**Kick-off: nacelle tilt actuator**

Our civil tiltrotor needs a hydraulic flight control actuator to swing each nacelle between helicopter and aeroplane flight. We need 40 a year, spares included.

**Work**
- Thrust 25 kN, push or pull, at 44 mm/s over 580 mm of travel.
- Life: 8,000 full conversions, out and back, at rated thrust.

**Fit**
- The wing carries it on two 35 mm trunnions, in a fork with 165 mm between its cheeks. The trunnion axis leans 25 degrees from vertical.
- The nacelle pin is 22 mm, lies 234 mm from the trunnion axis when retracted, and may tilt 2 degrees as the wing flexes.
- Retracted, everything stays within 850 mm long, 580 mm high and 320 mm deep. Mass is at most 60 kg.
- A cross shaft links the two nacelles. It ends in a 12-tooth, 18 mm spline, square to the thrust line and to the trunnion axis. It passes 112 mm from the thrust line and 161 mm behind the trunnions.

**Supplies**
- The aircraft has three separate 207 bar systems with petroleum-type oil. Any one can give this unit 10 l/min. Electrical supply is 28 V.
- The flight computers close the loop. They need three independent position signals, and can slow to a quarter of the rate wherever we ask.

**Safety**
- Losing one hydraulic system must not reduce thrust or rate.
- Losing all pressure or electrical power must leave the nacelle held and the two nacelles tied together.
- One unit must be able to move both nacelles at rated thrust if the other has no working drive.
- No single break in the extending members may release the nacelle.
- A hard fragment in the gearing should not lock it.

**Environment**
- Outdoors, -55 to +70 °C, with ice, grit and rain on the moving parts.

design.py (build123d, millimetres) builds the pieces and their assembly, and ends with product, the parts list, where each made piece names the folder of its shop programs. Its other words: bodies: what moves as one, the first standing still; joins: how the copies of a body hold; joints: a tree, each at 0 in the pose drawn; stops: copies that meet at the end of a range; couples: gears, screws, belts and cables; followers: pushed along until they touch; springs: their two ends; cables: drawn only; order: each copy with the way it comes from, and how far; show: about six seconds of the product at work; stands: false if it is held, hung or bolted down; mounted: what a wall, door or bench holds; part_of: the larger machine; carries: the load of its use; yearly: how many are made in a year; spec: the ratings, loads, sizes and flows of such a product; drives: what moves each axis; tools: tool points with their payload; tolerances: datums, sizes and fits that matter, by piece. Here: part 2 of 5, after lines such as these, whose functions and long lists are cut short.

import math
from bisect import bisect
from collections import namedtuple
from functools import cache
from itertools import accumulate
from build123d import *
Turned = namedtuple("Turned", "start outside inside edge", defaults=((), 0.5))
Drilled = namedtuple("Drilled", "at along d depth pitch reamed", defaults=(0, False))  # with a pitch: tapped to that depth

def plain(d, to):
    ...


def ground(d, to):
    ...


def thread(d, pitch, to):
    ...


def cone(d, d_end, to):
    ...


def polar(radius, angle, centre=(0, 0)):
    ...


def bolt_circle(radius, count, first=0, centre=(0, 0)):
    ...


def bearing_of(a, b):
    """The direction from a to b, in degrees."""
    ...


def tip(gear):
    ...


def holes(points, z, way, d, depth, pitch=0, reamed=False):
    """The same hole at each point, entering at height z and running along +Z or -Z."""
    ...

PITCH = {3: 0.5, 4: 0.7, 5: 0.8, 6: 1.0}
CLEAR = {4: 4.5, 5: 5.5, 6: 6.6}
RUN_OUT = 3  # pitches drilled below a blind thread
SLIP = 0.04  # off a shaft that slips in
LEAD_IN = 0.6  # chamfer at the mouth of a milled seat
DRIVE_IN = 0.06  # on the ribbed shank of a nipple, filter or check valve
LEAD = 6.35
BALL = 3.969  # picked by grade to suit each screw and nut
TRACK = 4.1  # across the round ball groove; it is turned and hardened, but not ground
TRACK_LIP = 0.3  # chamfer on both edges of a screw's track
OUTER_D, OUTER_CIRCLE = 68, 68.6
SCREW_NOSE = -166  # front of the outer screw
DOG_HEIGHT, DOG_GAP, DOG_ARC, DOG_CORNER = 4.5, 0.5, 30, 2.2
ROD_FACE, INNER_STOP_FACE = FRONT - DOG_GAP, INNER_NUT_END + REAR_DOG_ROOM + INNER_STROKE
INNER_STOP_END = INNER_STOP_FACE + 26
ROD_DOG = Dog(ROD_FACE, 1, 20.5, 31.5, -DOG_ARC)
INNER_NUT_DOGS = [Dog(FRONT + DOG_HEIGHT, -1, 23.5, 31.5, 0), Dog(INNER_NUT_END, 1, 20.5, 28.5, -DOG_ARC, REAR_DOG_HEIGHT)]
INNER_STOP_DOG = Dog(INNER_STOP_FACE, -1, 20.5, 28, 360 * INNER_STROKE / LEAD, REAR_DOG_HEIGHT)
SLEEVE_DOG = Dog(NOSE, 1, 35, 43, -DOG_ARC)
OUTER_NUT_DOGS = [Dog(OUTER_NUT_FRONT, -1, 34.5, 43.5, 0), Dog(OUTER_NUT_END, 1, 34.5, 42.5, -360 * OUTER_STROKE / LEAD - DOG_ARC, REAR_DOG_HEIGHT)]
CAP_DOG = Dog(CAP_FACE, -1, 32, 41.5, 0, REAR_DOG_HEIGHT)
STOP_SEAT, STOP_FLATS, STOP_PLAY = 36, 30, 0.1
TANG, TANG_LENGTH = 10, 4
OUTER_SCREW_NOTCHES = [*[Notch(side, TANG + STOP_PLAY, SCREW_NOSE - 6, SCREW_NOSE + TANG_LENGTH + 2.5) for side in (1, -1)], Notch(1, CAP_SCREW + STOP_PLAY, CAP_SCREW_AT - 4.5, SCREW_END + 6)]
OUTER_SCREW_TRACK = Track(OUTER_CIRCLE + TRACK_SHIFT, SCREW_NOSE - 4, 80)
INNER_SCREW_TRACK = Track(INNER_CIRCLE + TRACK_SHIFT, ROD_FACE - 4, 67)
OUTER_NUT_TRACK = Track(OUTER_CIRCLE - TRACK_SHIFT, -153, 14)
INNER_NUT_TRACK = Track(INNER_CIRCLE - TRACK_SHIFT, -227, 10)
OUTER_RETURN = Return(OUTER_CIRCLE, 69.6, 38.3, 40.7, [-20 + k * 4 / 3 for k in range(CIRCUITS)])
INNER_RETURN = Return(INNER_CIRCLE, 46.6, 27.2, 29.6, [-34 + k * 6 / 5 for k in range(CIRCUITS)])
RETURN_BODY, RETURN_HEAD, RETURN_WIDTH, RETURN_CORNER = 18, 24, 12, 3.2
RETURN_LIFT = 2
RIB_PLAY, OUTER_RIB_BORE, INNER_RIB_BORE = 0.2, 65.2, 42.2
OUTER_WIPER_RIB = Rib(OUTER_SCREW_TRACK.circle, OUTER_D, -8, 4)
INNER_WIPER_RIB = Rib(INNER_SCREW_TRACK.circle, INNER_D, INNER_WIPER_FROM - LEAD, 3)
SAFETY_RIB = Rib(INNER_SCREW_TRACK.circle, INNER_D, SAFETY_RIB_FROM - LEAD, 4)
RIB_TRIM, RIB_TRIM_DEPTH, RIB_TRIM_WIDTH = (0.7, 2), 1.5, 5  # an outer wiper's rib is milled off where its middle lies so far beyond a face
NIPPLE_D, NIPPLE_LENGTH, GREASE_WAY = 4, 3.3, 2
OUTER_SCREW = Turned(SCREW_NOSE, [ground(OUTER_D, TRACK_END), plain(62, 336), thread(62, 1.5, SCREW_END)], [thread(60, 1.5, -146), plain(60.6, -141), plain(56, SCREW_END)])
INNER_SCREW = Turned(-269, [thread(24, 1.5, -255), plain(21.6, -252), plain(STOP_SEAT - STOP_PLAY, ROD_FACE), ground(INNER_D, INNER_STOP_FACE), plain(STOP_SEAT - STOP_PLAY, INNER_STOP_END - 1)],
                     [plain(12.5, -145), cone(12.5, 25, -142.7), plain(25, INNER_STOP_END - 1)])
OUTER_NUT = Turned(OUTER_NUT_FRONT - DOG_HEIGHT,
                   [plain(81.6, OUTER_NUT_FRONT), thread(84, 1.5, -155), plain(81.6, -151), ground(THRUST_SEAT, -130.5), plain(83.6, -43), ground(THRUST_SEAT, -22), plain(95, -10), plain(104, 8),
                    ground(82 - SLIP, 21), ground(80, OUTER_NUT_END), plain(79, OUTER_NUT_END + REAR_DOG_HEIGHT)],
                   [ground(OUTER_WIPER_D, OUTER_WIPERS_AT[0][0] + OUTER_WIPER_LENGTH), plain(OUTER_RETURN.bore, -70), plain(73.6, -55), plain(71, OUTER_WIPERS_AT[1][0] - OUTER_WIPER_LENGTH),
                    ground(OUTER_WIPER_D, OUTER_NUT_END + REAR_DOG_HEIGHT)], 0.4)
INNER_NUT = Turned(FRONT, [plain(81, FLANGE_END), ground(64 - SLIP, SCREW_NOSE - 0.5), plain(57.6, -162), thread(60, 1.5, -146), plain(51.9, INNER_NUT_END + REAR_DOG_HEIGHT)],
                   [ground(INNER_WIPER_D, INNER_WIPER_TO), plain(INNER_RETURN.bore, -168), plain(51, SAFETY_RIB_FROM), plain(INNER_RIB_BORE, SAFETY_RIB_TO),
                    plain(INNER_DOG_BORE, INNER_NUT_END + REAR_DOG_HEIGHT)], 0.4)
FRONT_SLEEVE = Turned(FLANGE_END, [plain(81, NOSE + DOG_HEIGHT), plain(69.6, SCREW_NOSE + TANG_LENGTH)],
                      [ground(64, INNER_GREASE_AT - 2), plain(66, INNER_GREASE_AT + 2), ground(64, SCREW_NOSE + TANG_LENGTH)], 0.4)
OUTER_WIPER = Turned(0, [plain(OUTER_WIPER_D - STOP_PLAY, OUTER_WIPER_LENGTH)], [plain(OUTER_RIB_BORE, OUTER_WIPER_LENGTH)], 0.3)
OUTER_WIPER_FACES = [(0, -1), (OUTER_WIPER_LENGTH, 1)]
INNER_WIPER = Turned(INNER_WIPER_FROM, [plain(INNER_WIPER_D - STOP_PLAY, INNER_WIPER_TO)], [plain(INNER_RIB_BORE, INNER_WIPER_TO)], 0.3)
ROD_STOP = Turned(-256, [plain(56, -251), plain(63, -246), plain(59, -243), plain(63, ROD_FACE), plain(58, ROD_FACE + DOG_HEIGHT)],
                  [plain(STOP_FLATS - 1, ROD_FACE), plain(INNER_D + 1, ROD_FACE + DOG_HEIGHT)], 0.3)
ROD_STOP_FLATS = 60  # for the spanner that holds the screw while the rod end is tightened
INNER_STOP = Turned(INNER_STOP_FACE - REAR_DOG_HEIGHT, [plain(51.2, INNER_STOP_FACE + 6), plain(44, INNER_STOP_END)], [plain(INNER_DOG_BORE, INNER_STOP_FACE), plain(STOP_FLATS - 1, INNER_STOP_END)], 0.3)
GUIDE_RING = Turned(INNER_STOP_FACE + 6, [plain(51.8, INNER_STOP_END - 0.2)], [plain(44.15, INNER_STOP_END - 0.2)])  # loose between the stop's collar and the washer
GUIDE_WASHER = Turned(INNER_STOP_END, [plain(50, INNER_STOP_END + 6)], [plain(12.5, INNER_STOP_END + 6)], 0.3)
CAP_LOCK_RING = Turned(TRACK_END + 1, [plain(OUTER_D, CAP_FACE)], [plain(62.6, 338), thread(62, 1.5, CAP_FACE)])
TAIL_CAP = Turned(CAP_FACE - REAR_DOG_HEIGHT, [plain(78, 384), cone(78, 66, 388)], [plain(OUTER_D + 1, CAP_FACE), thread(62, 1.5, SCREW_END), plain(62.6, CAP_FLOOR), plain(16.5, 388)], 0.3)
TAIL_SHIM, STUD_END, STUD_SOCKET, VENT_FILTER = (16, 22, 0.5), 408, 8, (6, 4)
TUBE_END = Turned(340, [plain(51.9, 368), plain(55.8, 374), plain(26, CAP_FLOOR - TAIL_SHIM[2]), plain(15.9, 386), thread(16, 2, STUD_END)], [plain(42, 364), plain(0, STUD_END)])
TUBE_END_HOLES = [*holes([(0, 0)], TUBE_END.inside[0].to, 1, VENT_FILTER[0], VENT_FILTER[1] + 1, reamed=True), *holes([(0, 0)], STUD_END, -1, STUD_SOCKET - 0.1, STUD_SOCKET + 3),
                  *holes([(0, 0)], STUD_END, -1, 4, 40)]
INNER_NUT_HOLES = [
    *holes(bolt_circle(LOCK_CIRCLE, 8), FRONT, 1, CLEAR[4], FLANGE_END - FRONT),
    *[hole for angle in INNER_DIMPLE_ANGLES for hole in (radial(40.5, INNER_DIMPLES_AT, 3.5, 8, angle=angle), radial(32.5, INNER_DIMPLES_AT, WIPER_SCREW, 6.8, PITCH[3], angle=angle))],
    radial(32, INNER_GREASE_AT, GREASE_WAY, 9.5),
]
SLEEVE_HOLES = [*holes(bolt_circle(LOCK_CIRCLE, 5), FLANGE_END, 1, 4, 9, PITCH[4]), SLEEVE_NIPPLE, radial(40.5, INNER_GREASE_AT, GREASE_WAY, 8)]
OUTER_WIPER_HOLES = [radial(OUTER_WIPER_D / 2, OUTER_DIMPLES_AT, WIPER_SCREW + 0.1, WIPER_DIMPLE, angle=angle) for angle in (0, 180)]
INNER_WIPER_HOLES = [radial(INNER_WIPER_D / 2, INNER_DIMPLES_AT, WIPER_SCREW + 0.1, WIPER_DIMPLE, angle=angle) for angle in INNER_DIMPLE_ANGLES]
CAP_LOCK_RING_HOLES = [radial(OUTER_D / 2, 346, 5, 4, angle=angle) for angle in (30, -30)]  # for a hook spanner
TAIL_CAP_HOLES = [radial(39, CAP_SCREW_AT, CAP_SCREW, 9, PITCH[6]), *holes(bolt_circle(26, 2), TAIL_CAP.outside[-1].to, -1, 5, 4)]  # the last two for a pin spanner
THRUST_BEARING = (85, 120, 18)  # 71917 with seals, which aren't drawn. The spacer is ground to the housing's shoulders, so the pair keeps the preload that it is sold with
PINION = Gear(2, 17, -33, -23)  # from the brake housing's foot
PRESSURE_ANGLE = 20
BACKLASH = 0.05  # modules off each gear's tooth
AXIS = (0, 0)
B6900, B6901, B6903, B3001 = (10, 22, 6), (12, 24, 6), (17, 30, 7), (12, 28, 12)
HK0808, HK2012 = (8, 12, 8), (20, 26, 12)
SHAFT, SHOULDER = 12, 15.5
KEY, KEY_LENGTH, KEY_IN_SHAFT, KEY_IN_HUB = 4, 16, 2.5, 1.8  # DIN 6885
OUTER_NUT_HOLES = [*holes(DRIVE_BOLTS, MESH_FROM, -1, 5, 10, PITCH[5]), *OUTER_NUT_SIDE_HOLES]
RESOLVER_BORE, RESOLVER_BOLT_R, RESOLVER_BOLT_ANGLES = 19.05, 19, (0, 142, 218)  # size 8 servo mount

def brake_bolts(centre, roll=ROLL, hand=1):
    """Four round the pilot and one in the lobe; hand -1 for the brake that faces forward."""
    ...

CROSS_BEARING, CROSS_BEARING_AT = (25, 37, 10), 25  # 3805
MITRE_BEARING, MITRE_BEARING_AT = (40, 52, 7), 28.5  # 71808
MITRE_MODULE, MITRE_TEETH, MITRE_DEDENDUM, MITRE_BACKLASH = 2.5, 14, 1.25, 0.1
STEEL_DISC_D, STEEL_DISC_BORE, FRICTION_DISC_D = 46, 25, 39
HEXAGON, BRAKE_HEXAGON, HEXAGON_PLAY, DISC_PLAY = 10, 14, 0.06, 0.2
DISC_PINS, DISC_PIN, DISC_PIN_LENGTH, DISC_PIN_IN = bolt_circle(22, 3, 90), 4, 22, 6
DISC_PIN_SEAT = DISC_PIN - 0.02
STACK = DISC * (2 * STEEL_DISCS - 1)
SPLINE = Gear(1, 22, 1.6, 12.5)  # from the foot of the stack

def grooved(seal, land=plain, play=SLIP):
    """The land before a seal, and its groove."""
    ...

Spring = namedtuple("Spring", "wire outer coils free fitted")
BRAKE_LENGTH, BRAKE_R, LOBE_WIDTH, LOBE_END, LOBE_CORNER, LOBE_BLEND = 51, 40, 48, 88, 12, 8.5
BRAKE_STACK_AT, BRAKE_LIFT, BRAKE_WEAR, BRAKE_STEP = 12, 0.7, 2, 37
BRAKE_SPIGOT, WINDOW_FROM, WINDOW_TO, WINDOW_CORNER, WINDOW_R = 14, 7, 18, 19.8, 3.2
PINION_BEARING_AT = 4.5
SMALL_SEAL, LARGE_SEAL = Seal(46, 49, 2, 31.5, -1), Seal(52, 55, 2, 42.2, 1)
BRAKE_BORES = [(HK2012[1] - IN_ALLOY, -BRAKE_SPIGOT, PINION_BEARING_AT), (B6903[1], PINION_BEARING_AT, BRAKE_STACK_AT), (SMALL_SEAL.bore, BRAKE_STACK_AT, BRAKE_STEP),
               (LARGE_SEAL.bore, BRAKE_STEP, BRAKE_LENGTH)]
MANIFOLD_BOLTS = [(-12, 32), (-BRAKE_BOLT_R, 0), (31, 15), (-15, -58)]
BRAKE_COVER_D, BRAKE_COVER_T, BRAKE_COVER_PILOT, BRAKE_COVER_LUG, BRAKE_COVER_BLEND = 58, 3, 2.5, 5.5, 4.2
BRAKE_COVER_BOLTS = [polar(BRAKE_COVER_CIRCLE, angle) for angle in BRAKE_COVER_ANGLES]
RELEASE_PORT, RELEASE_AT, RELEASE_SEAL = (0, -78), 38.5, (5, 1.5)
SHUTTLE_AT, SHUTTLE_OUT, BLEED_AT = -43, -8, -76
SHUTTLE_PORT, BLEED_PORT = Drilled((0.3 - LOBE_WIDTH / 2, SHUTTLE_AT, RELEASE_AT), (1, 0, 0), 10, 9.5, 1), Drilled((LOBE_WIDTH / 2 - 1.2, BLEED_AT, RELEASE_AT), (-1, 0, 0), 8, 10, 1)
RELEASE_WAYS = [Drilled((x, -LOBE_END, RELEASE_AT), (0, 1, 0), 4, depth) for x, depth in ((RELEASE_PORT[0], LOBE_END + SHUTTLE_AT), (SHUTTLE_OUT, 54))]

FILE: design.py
BRAKE_TOP_HOLES = [
    *holes(brake_bolts(AXIS, 0), BRAKE_LENGTH, -1, CLEAR[5], BRAKE_LENGTH),
    *holes(MANIFOLD_BOLTS, BRAKE_LENGTH, -1, 6, 12, PITCH[6]),
    *holes(BRAKE_COVER_BOLTS, BRAKE_LENGTH, -1, 4, 10.5, PITCH[4]),
    *holes(DISC_PINS, BRAKE_STACK_AT, -1, DISC_PIN_SEAT, DISC_PIN_IN + 1, reamed=True),
    *holes([RELEASE_PORT], BRAKE_LENGTH, -1, 3, 13),
]
BRAKE_SIDE_HOLES = [
    *RELEASE_WAYS, Drilled((SHUTTLE_OUT, -LOBE_END + RELEASE_WAYS[1].depth, RELEASE_AT), (0, 1, 0), 3, 12),
    SHUTTLE_PORT, SHUTTLE_PORT._replace(d=8, depth=26, pitch=0, reamed=True),
    BLEED_PORT, BLEED_PORT._replace(d=3, depth=BLEED_PORT.at[0], pitch=0),
]
KEY_WAY_D = 9  # passage for the foot screws' heads
BRAKE_MOUTHS = [*[Drilled((0, 0, high), (0, 0, -1), d, LEAD_IN) for d, _, high in BRAKE_BORES[1:]], *holes([AXIS], -BRAKE_SPIGOT, 1, BRAKE_BORES[0][0], LEAD_IN)]
PINS_TOP, PISTON_TOP = BRAKE_STACK_AT - DISC_PIN_IN + DISC_PIN_LENGTH, BRAKE_LENGTH - BRAKE_COVER_PILOT - BRAKE_LIFT
PISTON_PLAY = 0.1  # the steel piston stays free when the aluminium housing shrinks in the cold
BRAKE_PISTON = Turned(BRAKE_STACK_AT + STACK,
                      [plain(FRICTION_DISC_D, PINS_TOP + BRAKE_WEAR), *grooved(SMALL_SEAL, play=PISTON_PLAY), plain(SMALL_SEAL.bore - PISTON_PLAY, BRAKE_STEP + BRAKE_WEAR),
                       *grooved(LARGE_SEAL, play=PISTON_PLAY), plain(LARGE_SEAL.bore - PISTON_PLAY, PISTON_TOP)], [plain(STEEL_DISC_BORE, 27.5), plain(16, PISTON_TOP)], 0.3)
# Eight springs press six faces with 1.8 kN: 20 N m in oil, for 4.3 at the rated thrust, and 5.7 after 2 of wear; 45 bar lift them
BRAKE_SPRING, SPRINGS_AT, SPRING_POCKET, SPRING_SEAT = Spring(2, 10, 4, 18.8, 16), bolt_circle(15.8, 8), 10.5, 32.5
BRAKE_HUB_FROM, BRAKE_HUB_TO = BRAKE_STACK_AT + SPLINE.start, BRAKE_STACK_AT + SPLINE.end
PINION_SHAFT = Turned(PINION.start, [plain(tip(PINION), PINION.end), ground(HK2012[0], PINION_BEARING_AT), ground(B6903[0], PINION_BEARING_AT + B6903[2]), plain(16.2, 12.6),
                                     plain(16.9, BRAKE_HUB_FROM), plain(16.1, BRAKE_HUB_TO)], [plain(13, -8), plain(HEXAGON + 0.05, BRAKE_HUB_TO)], 0.3)
PLATE_FROM, PLATE_ARC, PLATE_THICK = WINDOW_TO + 0.5, (-42, 76), 0.5

# ------------------------------------------------------------------ manifold: X along the motor, Y along the gimbal axis, Z toward the servo valve.
# Valves lie on a slant; s runs along it toward the connector and t square to it

SLANT = 28
MANIFOLD_FLANGE = 15
MOTOR_D, MOTOR_LENGTH, MOTOR_SHAFT, RECESS_PLAY = 44, 48, 42, 0.1
MOTOR_PIN = (-6, 13)
VALVE_Z, VALVE_FACE, PORT_Z, PORT_FACE = -40, -150, -8, -174
SOLENOIDS = (98, 24, -43)  # motor, outlet port, brake
SOLENOID_FLANGE, SOLENOID_BOLTS, SOLENOID_NOSE = (38, 30), (31, 22), (12, 22)
INLET_T, TANK_T = VALVE_FACE + 14, VALVE_FACE + 5.5  # a valve's two grooves; its outlet is in its nose
SERVO_AT, SERVO_FACE, SERVO_BOLTS, SERVO_PORTS = (66, -110), 6, (56, 34), 12
PORTS_X = (81, 47)
CONNECTOR_AT, TRANSDUCER_AT, BYPASS_AT = (141, -106, VALVE_Z), (115, -49, -7), (104, -26, -7)
PILOT_S, PILOT_END, PILOT_Z = 85, -10, -17  # the bypass valve's pilot gallery
RETURN_AT, DRAIN_AT, BRAKE_FEED_AT, BRAKE_FEED_TOP = (60, -188, -20), (37, -172, 5), (-13, -188, -47), -37.5
GALLERY_END, END_FACE, BRAKE_END, BRAKE_GALLERY_Z, WIRE_WAY, SERVO_WIRES = 137, -105, -99, -43, (-112, -51), (95, -103, -30)


def slant(s, t):
    return polar(t, SLANT + 90, polar(s, SLANT))


Barrel = namedtuple("Barrel", "a b z r root edge")  # round about the line a to b at height z, with straight flanks as far as root
MANIFOLD_BARRELS = [
    Barrel((1, 0), (88, 0), 0, 27, 0, 16),  # motor
    Barrel((76, 27), (76, -50), 6, 21, -24, 12),  # motor ports
    Barrel((8, -7), (62, -7), -26, 10, -8, 5),
    Barrel((8, -76), (68, -76), 0, 10, -24, 6),  # brake release gallery
    Barrel((PORTS_X[0], -85), (PORTS_X[0], PORT_FACE), PORT_Z, 13, -21, 2),
    Barrel((PORTS_X[1], -92), (PORTS_X[1], PORT_FACE), PORT_Z, 13, -21, 2),
    Barrel((25, -95), (25, -132), PORT_Z, 6.5, -24, 5),
    Barrel(slant(84, CONNECTOR_AT[1]), slant(*CONNECTOR_AT[:2]), VALVE_Z, 23, VALVE_Z, 3),
    Barrel(slant(76, -135), slant(GALLERY_END, -135), VALVE_Z, 14, VALVE_Z, 4),
    Barrel(slant(-4, -90), slant(104, -90), VALVE_Z + 2, 19, VALVE_Z + 6, 14),
    Barrel(slant(BRAKE_END, -96), slant(12, -96), VALVE_Z, 18, VALVE_Z, 7),
    Barrel(slant(-94, -102), slant(-16, -102), -20, 11.5, -26, 8),
    Barrel(slant(-94, -134), slant(-46, -134), -21, 12.5, -26, 8),
    Barrel(slant(END_FACE, -140), slant(-62, -140), VALVE_Z, 17, VALVE_Z, 3),
    Barrel(slant(-48, -141), slant(70, -141), -54, 7.5, VALVE_Z, 5),
    Barrel(slant(-36, -126), slant(22, -126), -55, 6, VALVE_Z, 4),
    Barrel(slant(END_FACE, WIRE_WAY[0]), slant(18, WIRE_WAY[0]), WIRE_WAY[1], 9.5, VALVE_Z, 1),
    Barrel(slant(8, WIRE_WAY[0]), slant(104, WIRE_WAY[0]), WIRE_WAY[1], 7, VALVE_Z, 3),
    *[Barrel(slant(s, -106), slant(s, -146), WIRE_WAY[1] - 1, 5.5, VALVE_Z, 3) for s in SOLENOIDS],
    Barrel(slant(-71, -110), slant(-71, -161), -53, 8, -24, 2),
    Barrel(slant(BRAKE_FEED_AT[0], -136), slant(*BRAKE_FEED_AT[:2]), BRAKE_FEED_AT[2], 9.5, BRAKE_FEED_TOP, 1),
    Barrel(slant(70, TRANSDUCER_AT[1]), slant(*TRANSDUCER_AT[:2]), TRANSDUCER_AT[2], 12, -22, 2),
    Barrel(slant(70, BYPASS_AT[1]), slant(*BYPASS_AT[:2]), BYPASS_AT[2], 11.5, -23, 2),
    Barrel(slant(PILOT_S, BYPASS_AT[1]), slant(PILOT_S, PILOT_END), PILOT_Z, 5, -22.5, 1),
    Barrel(slant(60, -40), slant(60, 1), -12, 8, -3, 1),
    Barrel(slant(72, -90), slant(72, 1.5), -2, 7, -20, 1),
]
Slab = namedtuple("Slab", "corners low high corner edge")
MANIFOLD_SLABS = [
    Slab([slant(*p) for p in ((-96, -149), (-62, VALVE_FACE), (120, VALVE_FACE), (120, -76), (50, -58), (-12, -62), (-34, -86), (-96, -88))], -52, -17, 5, 3),
    Slab([(2, -96), (2, -12), (62, 2), slant(108, -54), slant(118, -70), slant(112, -122), slant(-20, -114)], -28, -4, 6, 3),
    Slab([(12, -66), (12, -25), (43, -25), (43, -66)], -38, -10, 4, 2),
    Slab([(8, -28), (62, -28), (62, -20), (8, -20)], -10, 1, 2, 1.5),
    Slab([(90, -132), (100, -132), (100, -118), (90, -118)], -20.5, -7, 1.5, 1),
    Slab([(1.5, -100), (1.5, -78), (20, -70), (20, -100)], -44, -8, 2, 1),
    Slab([slant(*p) for p in ((32, -133), (102, -133), (102, -87), (32, -87))], -24, SERVO_FACE, 5, 0.5),
    Slab([slant(*p) for p in ((45, RETURN_AT[1]), (75, RETURN_AT[1]), (75, -129), (45, -129))], -60, -6, 2, 1.5),
    Slab([slant(*p) for p in ((24, DRAIN_AT[1]), (50, DRAIN_AT[1]), (50, -139), (24, -139))], -21, 17, 2, 1.5),
    Slab([(PORTS_X[1], -168), (PORTS_X[0], -168), (PORTS_X[0], -90), (PORTS_X[1], -94)], -18, -1, 2, 1.5),
    *[Slab([slant(s + ds, t) for ds, t in ((-20, VALVE_FACE), (20, VALVE_FACE), (20, -134), (-20, -134))], -57, -21, 1, 0.5) for s in SOLENOIDS],
]
Boss = namedtuple("Boss", "at r face root")
RELEASE_RISER = (49, RELEASE_PORT[1])
MOTOR_PORT_BOSS, BRAKE_RETURN_BOSS = Boss((75, -18), 10, 28.5, 0), Boss(slant(SOLENOIDS[2], -143), 6.5, 1, -30)
PILOT_BOSS = Boss(slant(PILOT_S, BYPASS_AT[1]), 5, -25.5, -10)
MANIFOLD_BOSSES = [
    Boss(slant(54, -72), 8.5, -58, -20), Boss(RELEASE_RISER, 11, -64, -30), Boss(slant(-33, -112), 5.5, -64, -40), Boss(slant(-57, -128.5), 6, -63, -40),
    Boss(slant(-83, -123), 7, -64, -40), Boss(slant(-55, -143), 6, -65, -40), Boss(slant(19, -122), 5, -65, -40), Boss(slant(108, -64), 8, -38, -10),
    Boss(slant(PILOT_S, -50), 8, -38, -10), Boss((27, -6), 7, -39, -20), Boss(slant(60, -170), 8.5, -62, -40),
    MOTOR_PORT_BOSS, Boss((77, -39), 5, 27.5, 0), Boss((PORTS_X[1], -100), 10, 14, -10), Boss((PORTS_X[0], -100), 7.5, 8, -10),
    Boss((68, -124), 6, 7, -20), BRAKE_RETURN_BOSS, PILOT_BOSS,
]


def along_s(s, t, z, way, d, depth, pitch=0):
    return Drilled((*slant(s, t), z), (*polar(way, SLANT), 0), d, depth, pitch)


def along_t(s, t, z, way, d, depth, pitch=0, reamed=False):
    return Drilled((*slant(s, t), z), (*polar(way, SLANT + 90), 0), d, depth, pitch, reamed)


def grid(size, centre=(0, 0)):
    return [(centre[0] + a * size[0] / 2, centre[1] + b * size[1] / 2) for a in (-1, 1) for b in (-1, 1)]


def faced(*ports):
    """Ports, from their spot faces below the cast skin."""
    return [port._replace(at=tuple(Vector(port.at) + Vector(port.along) * SPOT_DEPTH)) for port in ports]


# Mouths that something is screwed or pressed into; flat-faced ports ISO 9974-1, with 1.5 pitches of thread beyond the stud
LARGE_PORT, SMALL_PORT = 14.5, 10
SPOT_DEPTH, SPOT_REACH, SPOT_FACES = 0.8, 50, {8: 16.5, 12: 21, 14: 26.5}  # diameter for each thread
PRESSURE_PORTS = faced(*[Drilled((x, PORT_FACE, PORT_Z), (0, 1, 0), 14, LARGE_PORT, 1.5) for x in PORTS_X])
RETURN_PORT, DRAIN_PORT = faced(*[along_t(*at, 1, 14, LARGE_PORT, 1.5) for at in (RETURN_AT, DRAIN_AT)])
LARGE_PLUGS = faced(along_t(*BRAKE_FEED_AT, 1, 12, LARGE_PORT, 1.5), along_s(END_FACE, INLET_T, BRAKE_GALLERY_Z, 1, 12, LARGE_PORT, 1.5), along_s(END_FACE, *WIRE_WAY, 1, 12, LARGE_PORT, 1.5),
                    *holes([MOTOR_PORT_BOSS.at], MOTOR_PORT_BOSS.face, -1, 12, LARGE_PORT, 1.5), *holes([(PORTS_X[1], -100)], 14, -1, 12, LARGE_PORT, 1.5))
SMALL_PLUGS = faced(along_t(60, 1, -12, -1, 8, SMALL_PORT, 1), *holes([(PORTS_X[0], -100)], 8, -1, 8, SMALL_PORT, 1), along_t(72, 1.5, -2, -1, 8, SMALL_PORT, 1))
STEEL_PLUGS = faced(*holes([slant(108, -64), slant(PILOT_S, -50)], -38, 1, 8, SMALL_PORT, 1), along_t(-71, -161, -53, 1, 8, SMALL_PORT, 1), along_s(GALLERY_END, INLET_T, VALVE_Z, -1, 8, SMALL_PORT, 1),
                    along_s(BRAKE_END, -92, VALVE_Z, 1, 8, SMALL_PORT, 1), *holes([BRAKE_RETURN_BOSS.at], BRAKE_RETURN_BOSS.face, -1, 8, SMALL_PORT, 1))  # the first closes a spare tapping
TRANSDUCER_PORT, BYPASS_PORT = faced(along_s(*TRANSDUCER_AT, -1, 14, LARGE_PORT, 1.5), along_s(*BYPASS_AT, -1, 12, LARGE_PORT, 1.5))
FEED_SLOPE, OUTLET_TANK = 50, slant(SOLENOIDS[1] + 5.5, TANK_T)
FEED_MOUTH, FEED_WAY = polar(-13, -FEED_SLOPE, (PORTS_X[1], PORT_Z)), polar(1, -FEED_SLOPE)
PRESSED_PLUGS = [*holes([RELEASE_RISER], -64, 1, 6, 66), along_s(75, -148, -13.5, -1, 6, 46),
                 Drilled((FEED_MOUTH[0], -114.8, FEED_MOUTH[1]), (FEED_WAY[0], 0, FEED_WAY[1]), 6, 56), *holes([slant(DRAIN_AT[0], -151), OUTLET_TANK], 17, -1, 6, 32)]
FINE_PLUG = 5  # in the pilot gallery, its link to the bypass valve, and the tank gallery
FINE_PLUGS = [along_t(PILOT_S, PILOT_END, PILOT_Z, -1, FINE_PLUG, 58), *holes([PILOT_BOSS.at], PILOT_BOSS.face, 1, FINE_PLUG, 17.5),
              along_s(GALLERY_END, TANK_T, VALVE_Z, -1, FINE_PLUG, GALLERY_END - SOLENOIDS[0])]
TANK_PLUG_AT = 116  # the tank gallery's plug is set deep, past the barrel's thin rim, where the first valve's pad backs it
FINE_PLUG_SEATS = [*FINE_PLUGS[:-1], FINE_PLUGS[-1]._replace(at=(*slant(TANK_PLUG_AT, TANK_T), VALVE_Z))]
CONNECTOR_PORT, CONNECTOR_ROOM = along_s(*CONNECTOR_AT, -1, 36, 12, 1.5), along_s(*CONNECTOR_AT, -1, 32, 25)
SERVO_SCREWS = holes([slant(*p) for p in grid(SERVO_BOLTS, SERVO_AT)], SERVO_FACE, -1, 4, 9, PITCH[4])
SOLENOID_SCREWS = [along_t(s, VALVE_FACE, z, 1, 4, 8, PITCH[4]) for at in SOLENOIDS for s, z in grid(SOLENOID_BOLTS, (at, VALVE_Z))]
SERVO_RETURN, SERVO_A, SERVO_SUPPLY, SERVO_B = [slant(*p) for p in grid((SERVO_PORTS, SERVO_PORTS), SERVO_AT)]
SERVO_INLET, VALVE_OUTLET = Vector(*SERVO_SUPPLY, SERVO_FACE), Vector(*slant(SOLENOIDS[0], SERVO_AT[1] - SERVO_PORTS / 2), VALVE_Z)
SERVO_FEED = (VALVE_OUTLET - SERVO_INLET).normalized()
FEED_SPOT, FEED_SPOT_DEPTH = 6, 2  # a flat, square to the sloping feed, on which its drill starts
FEED_START = Drilled(tuple(SERVO_INLET + SERVO_FEED * FEED_SPOT_DEPTH), tuple(SERVO_FEED), 5, 51)
RETURN_WELL = Drilled((*BRAKE_RETURN_BOSS.at, BRAKE_RETURN_BOSS.face), (0, 0, -1), 7, 16)  # flat-bottomed, since the brake's return is drilled on from it off centre
MOTOR_PORTS, MOTOR_DRAINS = [(-8, -12), (14, -2)], [(-3, -19), (1, -7)]

# The transducer and the bypass valve lie across both motor lines. The first solenoid valve's outlet holds the bypass shut; without it the motor turns freely,
# so that the cross shaft can drive this actuator. Above 240 bar it relieves the motor
CARTRIDGE_BORES = [along_s(*TRANSDUCER_AT, -1, 8, 56)._replace(reamed=True), along_s(*BYPASS_AT, -1, 8, 54)._replace(reamed=True)]
CHECK_VALVE, CHECK_VALVE_BORE, CHECK_VALVE_AT = (9, 16), 5, 23  # with its screen, behind the supply's union
CHECK_SEAT = PRESSURE_PORTS[1]._replace(d=CHECK_VALVE[0], depth=CHECK_VALVE_AT + CHECK_VALVE[1] + 0.5, pitch=0, reamed=True)
SOCKET_D, SOCKET_LENGTH = 5, 6  # each valve plugs into a socket in the mouth of its wire way
SOCKET_WAYS = [*[along_t(s, VALVE_FACE, WIRE_WAY[1] - 1, 1, SOCKET_D, 38) for s in SOLENOIDS], Drilled((*slant(*SERVO_WIRES[:2]), SERVO_FACE), (0, 0, -1), SOCKET_D, 37)]

# Galleries; the long ones narrow in steps, each of which guides the next drill
GALLERIES = [
    *[along_t(s, VALVE_FACE, VALVE_Z, 1, *SOLENOID_NOSE, reamed=True) for s in SOLENOIDS],
    *[along_t(s, VALVE_FACE, VALVE_Z, 1, 6, depth) for s, depth in zip(SOLENOIDS, (36, 27, 59))],
    # supply: the second pressure port and the sloping hole feed one gallery, drilled from both ends through all three solenoid valves; a test port opens into it
    *[Drilled((x, PORT_FACE, PORT_Z), (0, 1, 0), 8, 76) for x in PORTS_X],
    along_s(GALLERY_END, INLET_T, VALVE_Z, -1, 7, 75), along_s(65, INLET_T, VALVE_Z, -1, 6, 55), along_s(END_FACE, INLET_T, BRAKE_GALLERY_Z, 1, 7, 93), along_s(-14, INLET_T, BRAKE_GALLERY_Z, 1, 6, 27),
    along_t(*BRAKE_FEED_AT, 1, 6, 52),
    # first valve, servo valve and both sides of the motor, with test ports on the pilot gallery and on one side
    FEED_START,
    *[hole for port, depth in ((SERVO_A, 19), (SERVO_B, 9), (SERVO_RETURN, 27)) for hole in holes([port], SERVO_FACE, -1, 5, depth)],
    along_t(60, 1, -12, -1, 7, 32), along_t(60, -31, -12, -1, 5.5, 74), along_t(72, 1.5, -2, -1, 7, 44), along_t(72, -40, -2, -1, 5.5, 65),
    *[Drilled((MOTOR_LENGTH, y, z), (1, 0, 0), 5, 26) for y, z in MOTOR_PORTS],
    along_t(PILOT_S, -66, PILOT_Z, -1, 4, 50), *holes([slant(PILOT_S, -50)], -38, 1, 3, 20.5), *holes([MOTOR_PORT_BOSS.at], MOTOR_PORT_BOSS.face, -1, 4, 39),
    # second valve to the first pressure port: it opens the clutch on the backup drive, and lifts the other nacelle's brake on the primary
    *holes([(PORTS_X[0], -100)], 8, -1, 5, 49),
    # return: from the servo valve, the motor's case, the tank gallery through all three solenoid valves, and the clutch's drain; the bypass valve's nose drains through the motor's case
    along_t(*RETURN_AT, 1, 11, 44), along_t(*RETURN_AT, 1, 7, 73), along_t(RETURN_AT[0], -115, RETURN_AT[2], 1, 6, 80),
    *[Drilled((MOTOR_LENGTH, *drain), (1, 0, 0), 3, depth) for drain, depth in zip(MOTOR_DRAINS, (22, 8))],
    along_s(SOLENOIDS[0] - 5, TANK_T, VALVE_Z, -1, 4.7, 65), along_s(SOLENOIDS[1] - 5, TANK_T, VALVE_Z, -1, 4.2, 58),
    *holes([OUTLET_TANK], -13, -1, 4, 27), along_t(*DRAIN_AT, 1, 8, 22), *holes([slant(SOLENOIDS[2], TANK_T)], BRAKE_RETURN_BOSS.face, -1, 3, 37),
    # third valve to the brake's release port
    along_s(BRAKE_END, -92, VALVE_Z, 1, 7, 58), along_s(-43, -92, VALVE_Z, 1, 5, 50), Drilled((0, RELEASE_PORT[1], 0), (1, 0, 0), 4, 50),
    # wire ways from the connector, and their drain; no oil gallery opens into them
    CONNECTOR_ROOM, along_s(116, *WIRE_WAY, -1, 8, 108), along_s(END_FACE, *WIRE_WAY, 1, 9, 116), along_s(116, *SERVO_WIRES[1:], -1, 6, 23), *SOCKET_WAYS,
    along_t(-71, -161, -53, 1, 3.5, 48),
    Drilled((MOTOR_LENGTH, *MOTOR_PIN), (1, 0, 0), 4, 5),
]
DIMPLES = [Drilled((*boss.at, boss.face), (0, 0, 1 if boss.face < boss.root else -1), d, 3)
           for boss, d in zip([MANIFOLD_BOSSES[k] for k in (0, 2, 3, 4, 5, 9, 10, 12, 15)], (6, 4, 4, 5, 4, 5, 9, 4, 5))]
MANIFOLD_FLANGE_HOLES = [Drilled((0, y, -x), (1, 0, 0), CLEAR[6], MANIFOLD_FLANGE) for x, y in MANIFOLD_BOLTS]
MOTOR_MOUTHS = [Drilled((BRAKE_COVER_T, 0, 0), (1, 0, 0), MOTOR_D, LEAD_IN)]
OIL_PORTS = [*PRESSURE_PORTS, RETURN_PORT, DRAIN_PORT, *LARGE_PLUGS, *SMALL_PLUGS, *STEEL_PLUGS, TRANSDUCER_PORT, BYPASS_PORT]
PORT_HOLES = [*OIL_PORTS, *CARTRIDGE_BORES, CHECK_SEAT]
JIG_HOLES = [*PRESSED_PLUGS, *FINE_PLUGS, *SOLENOID_SCREWS, *[hole for hole in GALLERIES if hole != CONNECTOR_ROOM], *DIMPLES, *MANIFOLD_FLANGE_HOLES]

# ------------------------------------------------------------------ tubes and leads

TUBE_D, TUBE_WALL, TUBE_BEND = 6.35, 0.9, 10
CLAMP_AT, CLAMP_SPAN, CLAMP_WIDTH, CLAMP_R, CLAMP_WEB, CLAMP_GAP, CLAMP_BLEND = (-47, -62, 145), 25, 15, 7.5, 4, 0.6, 2.2
CLAMP_HOLES = [Drilled((-CLAMP_WEB, 0, 0), (1, 0, 0), CLEAR[4], CLAMP_WEB)]
PRESSURE_TUBE = [(-24, 147, 139), (-34, 70, 141)] + [(CLAMP_AT[0], y, CLAMP_AT[2] - CLAMP_SPAN / 2) for y in (42, -82)] + [(-80, -234, 233), (-70, -288, 226)]  # corners between its two end legs
DRAIN_TUBE = [(-22, 126, 167)] + [(CLAMP_AT[0], y, CLAMP_AT[2] + CLAMP_SPAN / 2) for y in (36, -88)] + [(-63, -225, 228)]
TUBE_LEGS = (21, 29)  # out of the clutch and out of the manifold. Each end has a swaged sleeve that seals on its union's face, so the tube doesn't enter the union
CLIP_LOOP, CLIP_WIDTH, CLIP_BAND, CLIP_REACH = 3, 10, 1.2, 9.5
TERMINAL, TERMINAL_ALONG, TERMINAL_AT = (12, 16, 3), 33, -7  # bonded on the cover's edge
LEAD_D, WIRE_D = 1.3, 1.2

# ------------------------------------------------------------------ bought units and fittings, with Z outward from the face that they sit on

HEADS = {3: (5.5, 2.5), 4: (7, 3), 5: (8.5, 4), 6: (10, 5)}  # ISO 4762: diameter and key
INNER_RING = {B6900: 13.8, B6901: 15.8, B6903: 21.2, CROSS_BEARING: 29, MITRE_BEARING: 44.2, THRUST_BEARING: 97}
NEEDLES = {HK0808: (1.5, 15), HK2012: (2, 26)}  # diameter and number
THRUST_BALL, THRUST_BALLS = 10, 26
RING_BALL, RING_BALLS, RING_ROWS, RING_LANDS = 4, 9, (3, 9), (17.4, 22.6)
Circlip = namedtuple("Circlip", "groove thick back lug gap hole wide")
SHAFT_CLIP_17, SHAFT_CLIP_25 = Circlip(16.2, 1, 2.3, 3.8, 3.3, 1.7, 3.4), Circlip(23.9, 1.2, 3, 4.4, 4.2, 2, 4)
Fitting = namedtuple("Fitting", "turned flats low high", defaults=(0, 0, 0))  # a hexagon between two stations; negative flats: a socket
TAIL_NUT = Fitting(Turned(0, [plain(27.7, 14.8)], [thread(16, 2, 14.8)], 1.5), 24, 0, 14.8)
TIE_NUT = Fitting(Turned(0, [plain(20.8, 10.8)], [thread(12, 1.25, 10.8)], 1.1), 18, 0, 10.8)
CLAMP_NUT = Fitting(Turned(0, [plain(8.1, 3.2)], [thread(4, 0.7, 3.2)], 0.4), 7, 0, 3.2)
LARGE_UNION = Fitting(Turned(-12, [thread(14, 1.5, 0), plain(21.5, 6), thread(14, 1.5, 20)], [plain(4.6, 20)]), 19, 0, 6)
SMALL_UNION = Fitting(Turned(-8, [thread(10, 1, 0), plain(15.6, 4), thread(12, 1.5, 12)], [plain(4.6, 12)]), 14, 0, 4)
LARGE_TUBE_NUT = Fitting(Turned(11, [plain(19.4, 25), cone(17, 12, 28)], [thread(14, 1.5, 20), plain(TUBE_D, 24), plain(8, 28)]), 17, 11, 25)
SMALL_TUBE_NUT = Fitting(Turned(5, [plain(16, 16), cone(14, 10, 19)], [thread(12, 1.5, 12), plain(TUBE_D, 16), plain(7.5, 19)]), 14, 5, 16)
CAP_NUT = Fitting(Turned(9, [plain(19.4, 25), cone(17, 12, 29), plain(7, 31)], [thread(14, 1.5, 20), plain(0, 31)]), 17, 9, 25)
PORT_CAP = Fitting(Turned(13, [cone(22, 20, 27)], [thread(14, 1.5, 20), plain(12, 25), plain(0, 27)], 1.5))
RETURN_CAP = Fitting(Turned(8, [plain(23, 19), plain(29, 22)], [thread(14, 1.5, 20), plain(0, 22)], 0.8))
LARGE_PLUG = Fitting(Turned(-12, [thread(12, 1.5, 0), plain(19, 5.5)], (), 0.8), 17, 1.5, 5.5)
SMALL_PLUG = Fitting(Turned(-8, [thread(8, 1, 0), plain(13.6, 5)]), 12, 1, 5)
STEEL_PLUG = Fitting(Turned(-8, [thread(8, 1, 0), plain(12, 3)]), -4, -1, 3)
BRAKE_PLUG = Fitting(Turned(-8, [thread(10, 1, 0), plain(14, 3)]), -5, -2, 3)
NIPPLE = Turned(-NIPPLE_LENGTH, [plain(NIPPLE_D + DRIVE_IN, 0)], [plain(GREASE_WAY, -1.5), plain(0, -0.7), cone(1.4, 2.8, 0)], 0.3)
SHUTTLE_VALVE = Fitting(Turned(-21.5, [plain(8 - SLIP, -18), plain(6.5, -14), plain(8 - SLIP, -8), thread(10, 1, 0), *LARGE_UNION.turned.outside[1:]], [plain(3, -19), plain(0, 10), plain(4.6, 20)]), 19, 0, 6)
BYPASS_VALVE = Fitting(Turned(-51, [plain(8 - SLIP, -46), plain(5.5, -40.5), plain(8 - SLIP, -34), plain(5.5, -28.5), plain(8 - SLIP, -12), thread(12, 1.5, 0), plain(19, 7), plain(14, 11)]), 17, 0, 7)
SIGHT_GLASS = Fitting(Turned(-9, [thread(22, 1.5, 0), plain(31, 8)], [plain(14, 2), plain(0, 5), cone(12, 18, 8)], 1), 27, 1.5, 8)
OIL_PLUG = Fitting(Turned(-8, [thread(8, 1, 0), plain(15, 6)], (), 1), -4, 2, 6)
BREATHER = LARGE_PLUG._replace(turned=LARGE_PLUG.turned._replace(inside=[plain(2, 5.5)]))
CHIP_SENSOR = Fitting(Turned(-22, [plain(8, -12), thread(14, 1.5, 0), plain(21.5, 15), plain(13, 19), plain(17, 34), plain(14, 38), plain(19, 48), cone(14, 8, 54)]), 19, 0, 15)
TRANSDUCER = Fitting(Turned(-50, [plain(8 - SLIP, -46), plain(6.5, -40), plain(8 - SLIP, -11), thread(14, 1.5, 0), plain(23.5, 6), plain(21, 20), plain(18, 23), plain(22, 33)],
                            [plain(3, -48), plain(0, 33)], 1), 21, 0, 6)  # its stem seals between the motor's two lines
CONNECTOR = Fitting(Turned(-10, [thread(36, 1.5, 0), plain(42, 4), plain(36, 38)], [plain(30, -4), plain(0, 26), plain(31, 38)]))
CONNECTOR_CAP = Fitting(Turned(28, [plain(39, 41)], [plain(36, 38), plain(0, 41)], 1.2))
RESOLVER = Turned(-44, [plain(RESOLVER_BORE - SLIP, 0), plain(19, 46), plain(15, 51), plain(17, 61)], [plain(6.1, -24), plain(0, 54), plain(14, 61)])  # gearhead inside the case
RESOLVER_CAP = Fitting(Turned(52, [plain(20, 64)], [plain(17, 61), plain(0, 64)], 1))
RESOLVER_FLANGE, RESOLVER_LUG, RESOLVER_SHAFT, RESOLVER_FLAT = 3, 4.5, Turned(-60, [plain(6 - SLIP, -24.2)], (), 0.3), 2.5
MOTOR = Turned(BRAKE_COVER_T, [plain(MOTOR_D - SLIP, MOTOR_LENGTH)], [plain(11.7, 7), plain(32.2, 39), plain(0, MOTOR_LENGTH)])
MOTOR_OUTPUT = Fitting(Turned(-MOTOR_SHAFT, [plain(11.6, 7.1), plain(32, 38.9)]), HEXAGON, -MOTOR_SHAFT, -4)
SOLENOID_FLANGE_T, SOLENOID_GROOVE = 4, (9, 3.5)
SOLENOID = Turned(-SOLENOID_NOSE[1], [plain(SOLENOID_NOSE[0] - SLIP, 0), plain(30, 33), cone(31, 29, 38)], [plain(5, -18.5), plain(0, 38)])
SERVO_BLOCKS, SERVO_CAP = [(66, 46, 5), (70, 22, 19), (44, 46, 24)], Turned(24, [plain(40, 42)], [plain(0, 41.5), plain(36, 42)], 1.5)

# ================================================================== shared features


def side_of(start, steps):
    """The corners (radius, station) along one side of a turned piece."""
    points = []
    for step in steps:
        points += [(step.d / 2, start), (step.d_end / 2, step.to)]
        start = step.to
    return points


def outline_of(turned):
    """The half section of a turned piece, anticlockwise, with its square outer corners broken."""
    inside = side_of(turned.start, turned.inside) or [(0, turned.start), (0, turned.outside[-1].to)]
    ring = side_of(turned.start, turned.outside) + inside[::-1]
    ring = [Vector(p) for p, before in zip(ring, ring[-1:] + ring) if math.dist(p, before) > 1e-6]
    ring = [b for a, b, c in zip(ring[-1:] + ring, ring, ring[1:] + ring[:1]) if (b - a).normalized().dot((c - b).normalized()) > -0.999 and not (a.X == b.X == 0 == c.X)]
    points = []
    for a, b, c in zip(ring[-1:] + ring, ring, ring[1:] + ring[:1]):
        come, go = b - a, c - b
        size = min(turned.edge, 0.4 * come.length, 0.4 * go.length)
        if b.X > 0 and size > 0.12 and come.normalized().cross(go.normalized()).Z > 0.99:
            points += [b - come.normalized() * size, b + go.normalized() * size]
        else:
            points.append(b)
    return [(p.X, p.Y) for p in points]


def half_section(turned):
    with BuildSketch(Plane.XZ) as half:
        Polygon(*outline_of(turned), align=None)
    return half.sketch


def drilled(*listed):
    """The room that listed holes take: a thread at its major diameter, its core below it, and the drill's point."""
    rooms = []
    for hole in listed:
        r, depth = hole.d / 2, hole.depth
        points = [(0, 0), (r, 0), (r, depth)]
        if hole.pitch:
            r, depth = r - hole.pitch / 2, depth + RUN_OUT * hole.pitch
            points += [(r, hole.depth), (r, depth)]
        points.append((0, depth + (0.6 * r if r <= 13 else 0)))
        half = Face(Wire.make_polygon([(x, 0, z) for x, z in points]))
        rooms.append(Plane(hole.at, z_dir=hole.along).location * Solid.revolve(half, 360, Axis.Z))
    return rooms


def lead_ins(mouths):
    return [Solid.make_cone(mouth.d / 2 + mouth.depth, mouth.d / 2, mouth.depth, Plane(mouth.at, z_dir=mouth.along)) for mouth in mouths]


def round_room(centre, d, low, high):
    return Solid.make_cylinder(d / 2, high - low, Plane((*centre, low)))


def belt(circles, grow=0.0):
    """The face inside a band that runs anticlockwise round circles (centre, radius); it passes outside those of negative radius."""
    circles = [(centre, r + grow) for centre, r in circles]
    normals = [bearing_of(a, b) - math.degrees(math.acos((ra - rb) / math.dist(a, b))) for (a, ra), (b, rb) in zip(circles, circles[1:] + circles[:1])]
    edges = []
    for k, (centre, r) in enumerate(circles):
        come, go = normals[k - 1], normals[k]
        turn = (go - come) % 360 - (360 if r < 0 else 0)
        after, r_after = circles[(k + 1) % len(circles)]
        edges += [Edge.make_three_point_arc(*[polar(r, come + turn * f, centre) for f in (0, 0.5, 1)]), Edge.make_line(polar(r, go, centre), polar(r_after, go, after))]
    return Face(Wire(edges))


def inside_corners(builder):
    """The sharp corners of a sketch's outline that point inward."""
    face = builder.faces()[0]
    return [v for v in face.outer_wire().vertices() if sum(face.is_inside(Vector(v) + Vector(polar(0.2, 7 + 15 * k))) for k in range(24)) > 12]


def half_tooth(pitch_r, thickness, r):
    """Half the angle that an involute tooth takes at radius r, in degrees."""
    pressure = math.radians(PRESSURE_ANGLE)
    there = math.acos(min(1, pitch_r * math.cos(pressure) / r))
    return math.degrees(thickness / (2 * pitch_r) + math.tan(pressure) - pressure - math.tan(there) + there)


def teeth(gear, addendum=1.0, dedendum=1.25, backlash=BACKLASH):
    """The face of an involute wheel with a tooth on +X, at the start of its teeth."""
    m, pitch_r, step = gear.module, gear.module * gear.teeth / 2, 360 / gear.teeth
    root, top = pitch_r - dedendum * m, pitch_r + addendum * m
    low = max(root, pitch_r * math.cos(math.radians(PRESSURE_ANGLE)))
    flank = [(r, half_tooth(pitch_r, m * (math.pi / 2 - backlash), r)) for r in (low, (low + top) / 2, top)]
    foot, crest, edges = flank[0][1], flank[2][1], []
    for k in range(gear.teeth):
        a = k * step
        edges += [Edge.make_three_point_arc(*[polar(r, a + side * half) for r, half in flank]) for side in (-1, 1)]
        edges += [Edge.make_line(polar(root, a + side * foot), polar(low, a + side * foot)) for side in (-1, 1) if low > root]
        edges += [Edge.make_three_point_arc(polar(top, a - crest), polar(top, a), polar(top, a + crest)),
                  Edge.make_three_point_arc(polar(root, a + foot), polar(root, a + step / 2), polar(root, a + step - foot))]
    return Pos(0, 0, gear.start) * Face(Wire(edges))


def tooth_gaps(gear):
    """What the hob takes from a blank."""
    outside = Face(Wire.make_circle(tip(gear) / 2 + gear.module, Plane((0, 0, gear.start))), [teeth(gear, 1.1).outer_wire()])
    return Solid.extrude(outside, (0, 0, gear.end - gear.start))


def mitre_gap():
    """The outline of one tooth gap of a mitre gear on its back cone, about +X."""
    m, cone_r = MITRE_MODULE, MITRE_MODULE * MITRE_TEETH / math.sqrt(2)
    root, top, low = cone_r - MITRE_DEDENDUM * m, cone_r + 1.2 * m, cone_r * math.cos(math.radians(PRESSURE_ANGLE))
    half = lambda r: 180 * m / (2 * cone_r) - half_tooth(cone_r, m * (math.pi / 2 - MITRE_BACKLASH), r)
    flank = [polar(r, half(r)) for r in (low, (low + top) / 2, top)]
    foot = (root, flank[0][1])
    at = lambda p, side: Vector(p[0] / math.sqrt(2), side * p[1], (2 * cone_r - p[0]) / math.sqrt(2))
    edges = [Edge.make_line(at(p, -1), at(p, 1)) for p in (foot, flank[2])]
    for side in (-1, 1):
        edges += [Edge.make_line(at(foot, side), at(flank[0], side)), Edge.make_three_point_arc(*[at(p, side) for p in flank])]
    return Wire(edges)


def mitre_gaps():
    """All gaps: each tapers toward the apex."""
    gap = Solid.make_loft([mitre_gap().transform_geometry(Matrix([[f, 0, 0, 0], [0, f, 0, 0], [0, 0, f, 0]])) for f in (0.45, 1.04)], ruled=True)
    return [Rot(0, 0, 360 * k / MITRE_TEETH) * gap for k in range(MITRE_TEETH)]


def screwed(z):
    """The place on a right-hand track that lies so far along it; the track passes +X at Z = 0."""
    return Pos(0, 0, z) * Rot(0, 0, 360 * z / LEAD)

def along_track(section, track):
    turn = Solid.sweep(section, Edge.make_helix(LEAD, LEAD, track.circle / 2), is_frenet=True)
    return [Pos(0, 0, k * LEAD) * screwed(track.start) * turn for k in range(track.turns)]


def ball_track(track):
    """A round groove, turn by turn."""
    return along_track(Face(Wire.make_circle(TRACK / 2, Plane((track.circle / 2, 0, 0), x_dir=(1, 0, 0), z_dir=(0, 1, 0)))), track)


def lip_foot(track, crest):
    """Where the chamfer of a screw's track meets the groove: radius, and distance from the groove's middle."""
    r = crest / 2 - TRACK_LIP
    return r, math.sqrt(TRACK**2 / 4 - (track.circle / 2 - r) ** 2)


def screw_track(track, crest):
    """A round groove with chamfered edges, turn by turn."""
    (r, half), flare = lip_foot(track, crest), 2 * TRACK_LIP
    feet, tops = [[Vector(r + out, 0, side * (half + out)) for side in (-1, 1)] for out in (0, flare)]
    groove = Edge.make_three_point_arc(feet[0], ((track.circle - TRACK) / 2, 0, 0), feet[1])
    return along_track(Face(Wire([groove, *Wire.make_polygon([feet[1], tops[1], tops[0], feet[0]], close=False).edges()])), track)


def rib_gaps(rib):
    """The room for a screw's land, turn by turn; it leaves a round rib in a bore."""
    r = TRACK / 2 - RIB_PLAY
    root = math.degrees(math.acos(((rib.circle - rib.crest) / 2 - RIB_PLAY) / r))
    flank = [polar(r, 180 - angle, (rib.circle / 2, 0)) for angle in (10, 45, root)]
    low, high = [Vector(x, 0, z) for x, z in flank], [Vector(x, 0, LEAD - z) for x, z in flank]
    return along_track(Face(Wire([Edge.make_three_point_arc(*low), Edge.make_line(low[2], high[2]), Edge.make_three_point_arc(*high), Edge.make_line(high[0], low[0])])), rib)


def rib_end(rib, face, way):
    """What the mill takes from a rib, so that it ends bluntly in the face that looks that way."""
    first, last = sorted(360 * (face + way * beyond) / LEAD for beyond in RIB_TRIM)
    with BuildSketch(Plane.XY.offset(face)) as slot:
        SlotArc(Edge.make_three_point_arc(*[polar((rib.crest - RIB_TRIM_WIDTH) / 2 + 2 * RIB_PLAY, angle) for angle in (first, (first + last) / 2, last)]), RIB_TRIM_WIDTH)
    return Solid.extrude(slot.sketch.face(), (0, 0, -way * RIB_TRIM_DEPTH))


def beside_dog(dog):
    """What the mill takes from a turned ring, to leave a dog on it."""
    with BuildSketch(Plane.XY.offset(dog.face)) as ring:
        Circle(dog.outer)
        Circle(dog.inner, mode=Mode.SUBTRACT)
        Polygon((0, 0), polar(2 * dog.outer, dog.angle), polar(2 * dog.outer, dog.angle + DOG_ARC), align=None, mode=Mode.SUBTRACT)
        fillet([v for v in ring.vertices() if any(math.dist((v.X, v.Y), polar(r, dog.angle + a)) < 0.01 for r in (dog.inner, dog.outer) for a in (0, DOG_ARC))], DOG_CORNER)
    return Solid.extrude(ring.sketch.face(), (0, 0, dog.way * dog.height))


def flats(across, low, high):
    """What two flats, on +X and -X, take from a round piece."""
    return [Solid.make_box(across, 2 * across, high - low, Plane((x, -across, low))) for x in (across / 2, -1.5 * across)]


def stop_hole(turned):
    """The hole with two flats in each of the rod's stops."""
    low, high = turned.start, turned.outside[-1].to
    return round_room((0, 0), STOP_SEAT, low, high) - flats(STOP_FLATS, low, high)


def notch_room(notch):
    with BuildPart() as room:
        with BuildSketch(Plane.YZ):
            with Locations((0, (notch.low + notch.high) / 2)):
                RectangleRounded(notch.width, notch.high - notch.low, DOG_CORNER)
        extrude(amount=notch.side * OUTER_D)
    return room.part


def hexagon(across, low, high):
    with BuildPart() as prism:
        with BuildSketch(Plane.XY.offset(low)):
            RegularPolygon(across / 2, 6, major_radius=False)
        extrude(amount=high - low)
    return prism.part


def round_hexagon(across, low, high):
    """What the mill takes from a shaft, to leave a hexagon on it."""
    return round_room((0, 0), 2 * across, low, high) - hexagon(across, low, high)


def spot_face(port, d, reach):
    """The room of the cutter that faces a port's mouth."""
    return Solid.make_cylinder(d / 2, reach, Plane(port.at, z_dir=-Vector(port.along)))


def return_places(ret):
    """Where the return inserts sit: Z outward from the axis, Y along it."""
    return [Pos(0, 0, (turn + 0.5) * LEAD) * Rot(0, 0, 360 * turn) * Plane.YZ.location for turn in ret.turns]


def circuit_point(ret, angle):
    """A ball's centre at that angle (-180 to 180) from a return insert, in the insert's coordinates."""
    reach = math.degrees(math.asin(RETURN_BODY / ret.circle))
    share = (angle + reach) / (2 * reach)
    across, rise = min(max((share - 0.12) / 0.76, 0), 1), min(max(min(share, 1 - share) / 0.4, 0), 1)
    height, side = polar(ret.circle / 2 + RETURN_LIFT * rise**2 * (3 - 2 * rise), angle)
    return Vector(side, LEAD * (0.5 + angle / 360 - across**3 * (10 - 15 * across + 6 * across**2)), height)


def return_path(ret, count):
    reach = 1.25 * math.degrees(math.asin(RETURN_BODY / ret.circle))
    return [circuit_point(ret, reach * (2 * k / (count - 1) - 1)) for k in range(count)]


def return_windows(ret):
    with BuildPart() as window:
        for length, low in ((RETURN_BODY, ret.bore / 2 - 4), (RETURN_HEAD, ret.seat)):
            with BuildSketch(Plane.XY.offset(low)):
                RectangleRounded(length, RETURN_WIDTH, RETURN_CORNER)
            extrude(amount=ret.top + 3 - low)
    return [place * window.part for place in return_places(ret)]


def keyway(at):
    """A DIN 6885 seat on the +X side of a 12 mm shaft."""
    with BuildPart() as seat:
        with BuildSketch(Plane.YZ.offset(SHAFT / 2 - KEY_IN_SHAFT)):
            with Locations((0, at)):
                SlotOverall(KEY_LENGTH, KEY, rotation=90)
        extrude(amount=KEY)
    return seat.part


def hub_keyway(turned):
    return Solid.make_box(SHAFT / 2 + KEY_IN_HUB, KEY, turned.outside[-1].to - turned.start, Plane((0, -KEY / 2, turned.start)))


def turned_piece(turned, *cuts):
    """A turned piece, less the features that are cut into it afterwards."""
    with BuildPart() as piece:
        revolve(half_section(turned), Axis.Z)
        for cut in cuts:
            add(cut, mode=Mode.SUBTRACT)
    return piece.part


# ================================================================== ram


def make_outer_screw():
    with BuildPart() as screw:
        revolve(half_section(OUTER_SCREW), Axis.Z)
        add([notch_room(notch) for notch in OUTER_SCREW_NOTCHES], mode=Mode.SUBTRACT)
        add(screw_track(OUTER_SCREW_TRACK, OUTER_D), mode=Mode.SUBTRACT, clean=False)
    return screw.part


def make_inner_screw():
    with BuildPart() as screw:
        revolve(half_section(INNER_SCREW), Axis.Z)
        for low, high in ((INNER_SCREW.start, ROD_FACE), (INNER_STOP_FACE, INNER_STOP_END)):
            add(flats(STOP_FLATS - STOP_PLAY, low, high), mode=Mode.SUBTRACT)
        add(ball_track(INNER_SCREW_TRACK), mode=Mode.SUBTRACT, clean=False)
    return screw.part


def make_outer_nut():
    with BuildPart() as nut:
        revolve(half_section(OUTER_NUT), Axis.Z)
        add(drilled(*OUTER_NUT_HOLES), mode=Mode.SUBTRACT)
        add([beside_dog(dog) for dog in OUTER_NUT_DOGS], mode=Mode.SUBTRACT)
        add(return_windows(OUTER_RETURN), mode=Mode.SUBTRACT)
        add(ball_track(OUTER_NUT_TRACK), mode=Mode.SUBTRACT, clean=False)
    return nut.part


def make_inner_nut():
    with BuildPart() as nut:
        revolve(half_section(INNER_NUT), Axis.Z)
        add(drilled(*INNER_NUT_HOLES), mode=Mode.SUBTRACT)
        add([beside_dog(dog) for dog in INNER_NUT_DOGS], mode=Mode.SUBTRACT)
        add(return_windows(INNER_RETURN), mode=Mode.SUBTRACT)
        add(ball_track(INNER_NUT_TRACK), mode=Mode.SUBTRACT, clean=False)
        add(rib_gaps(SAFETY_RIB), mode=Mode.SUBTRACT, clean=False)
    return nut.part


def ball_return(ret):
    path, sections = return_path(ret, 25), []
    for k, at in enumerate(path):
        ahead = (path[min(k + 1, len(path) - 1)] - path[max(k - 1, 0)]).normalized()
        side = Vector(0, 0, 1).cross(ahead).normalized() * TRACK / 2
        crown, down = ahead.cross(side), Vector(0, 0, -3.5)
        sections.append(Wire([Edge.make_three_point_arc(at - side, at + crown, at + side),
                              *Wire.make_polygon([at + side, at + side + down, at - side + down, at - side], close=False).edges()]))
    with BuildPart() as insert:
        for length, low in ((RETURN_BODY, ret.bore / 2 - 4), (RETURN_HEAD, ret.seat)):
            with BuildSketch(Plane.XY.offset(low)):
                RectangleRounded(length - 2 * SLIP, RETURN_WIDTH - 2 * SLIP, RETURN_CORNER)
            extrude(amount=ret.top - low)
        Cylinder(ret.bore / 2, 2 * RETURN_WIDTH, rotation=(90, 0, 0), mode=Mode.SUBTRACT)
        add(Solid.make_loft(sections), mode=Mode.SUBTRACT)  # the S-shaped channel
    return insert.part


def make_outer_return():
    return ball_return(OUTER_RETURN)


def make_inner_return():
    return ball_return(INNER_RETURN)


def ball_circuit(ret):
    """The row of balls that carry the load, and one of the two pairs that are crossing over in the insert."""
    way = [circuit_point(ret, k / 4 - 180) for k in range(1441)]
    run = [0, *accumulate((b - a).length for a, b in zip(way, way[1:]))]
    half = int(run[-1] / (BALL + 0.1) / 2)
    balls = [Pos(way[bisect(run, run[-1] * (k + 0.5) / (2 * half)) - 1]) * Solid.make_sphere(BALL / 2) for k in range(2 * half)]
    return Compound(balls[:half - 2] + balls[half + 2:]), Compound(balls[half:half + 2])


def make_front_sleeve():
    with BuildPart() as sleeve:
        revolve(half_section(FRONT_SLEEVE), Axis.Z)
        add(beside_dog(SLEEVE_DOG), mode=Mode.SUBTRACT)
        with BuildSketch(Plane.XY.offset(SCREW_NOSE)):  # two tangs are left standing
            Circle(OUTER_D)
            Rectangle(3 * OUTER_D, TANG, mode=Mode.SUBTRACT)
        extrude(amount=TANG_LENGTH, mode=Mode.SUBTRACT)
        add(drilled(*SLEEVE_HOLES), mode=Mode.SUBTRACT)
    return sleeve.part


def wiper(turned, rib, *cuts):
    with BuildPart() as ring:
        revolve(half_section(turned), Axis.Z)
        add(cuts, mode=Mode.SUBTRACT)
        add(rib_gaps(rib), mode=Mode.SUBTRACT, clean=False)
    return ring.part


def make_outer_wiper():
    return wiper(OUTER_WIPER, OUTER_WIPER_RIB, *drilled(*OUTER_WIPER_HOLES), *[rib_end(OUTER_WIPER_RIB, *face) for face in OUTER_WIPER_FACES])


def make_inner_wiper():
    return wiper(INNER_WIPER, INNER_WIPER_RIB, *drilled(*INNER_WIPER_HOLES))


def make_rod_stop():
    return turned_piece(ROD_STOP, beside_dog(ROD_DOG), flats(ROD_STOP_FLATS, ROD_STOP.start, ROD_FACE), stop_hole(ROD_STOP))


def make_inner_stop():
    return turned_piece(INNER_STOP, beside_dog(INNER_STOP_DOG), stop_hole(INNER_STOP))


def make_guide_ring():
    return turned_piece(GUIDE_RING)


def make_guide_washer():
    return turned_piece(GUIDE_WASHER)


def make_tube_end():
    return turned_piece(TUBE_END, drilled(*TUBE_END_HOLES), hexagon(STUD_SOCKET + 0.1, STUD_END - STUD_SOCKET, STUD_END))


def make_cap_lock_ring():
    return turned_piece(CAP_LOCK_RING, drilled(*CAP_LOCK_RING_HOLES))


def make_tail_cap():
    return turned_piece(TAIL_CAP, beside_dog(CAP_DOG), drilled(*TAIL_CAP_HOLES))
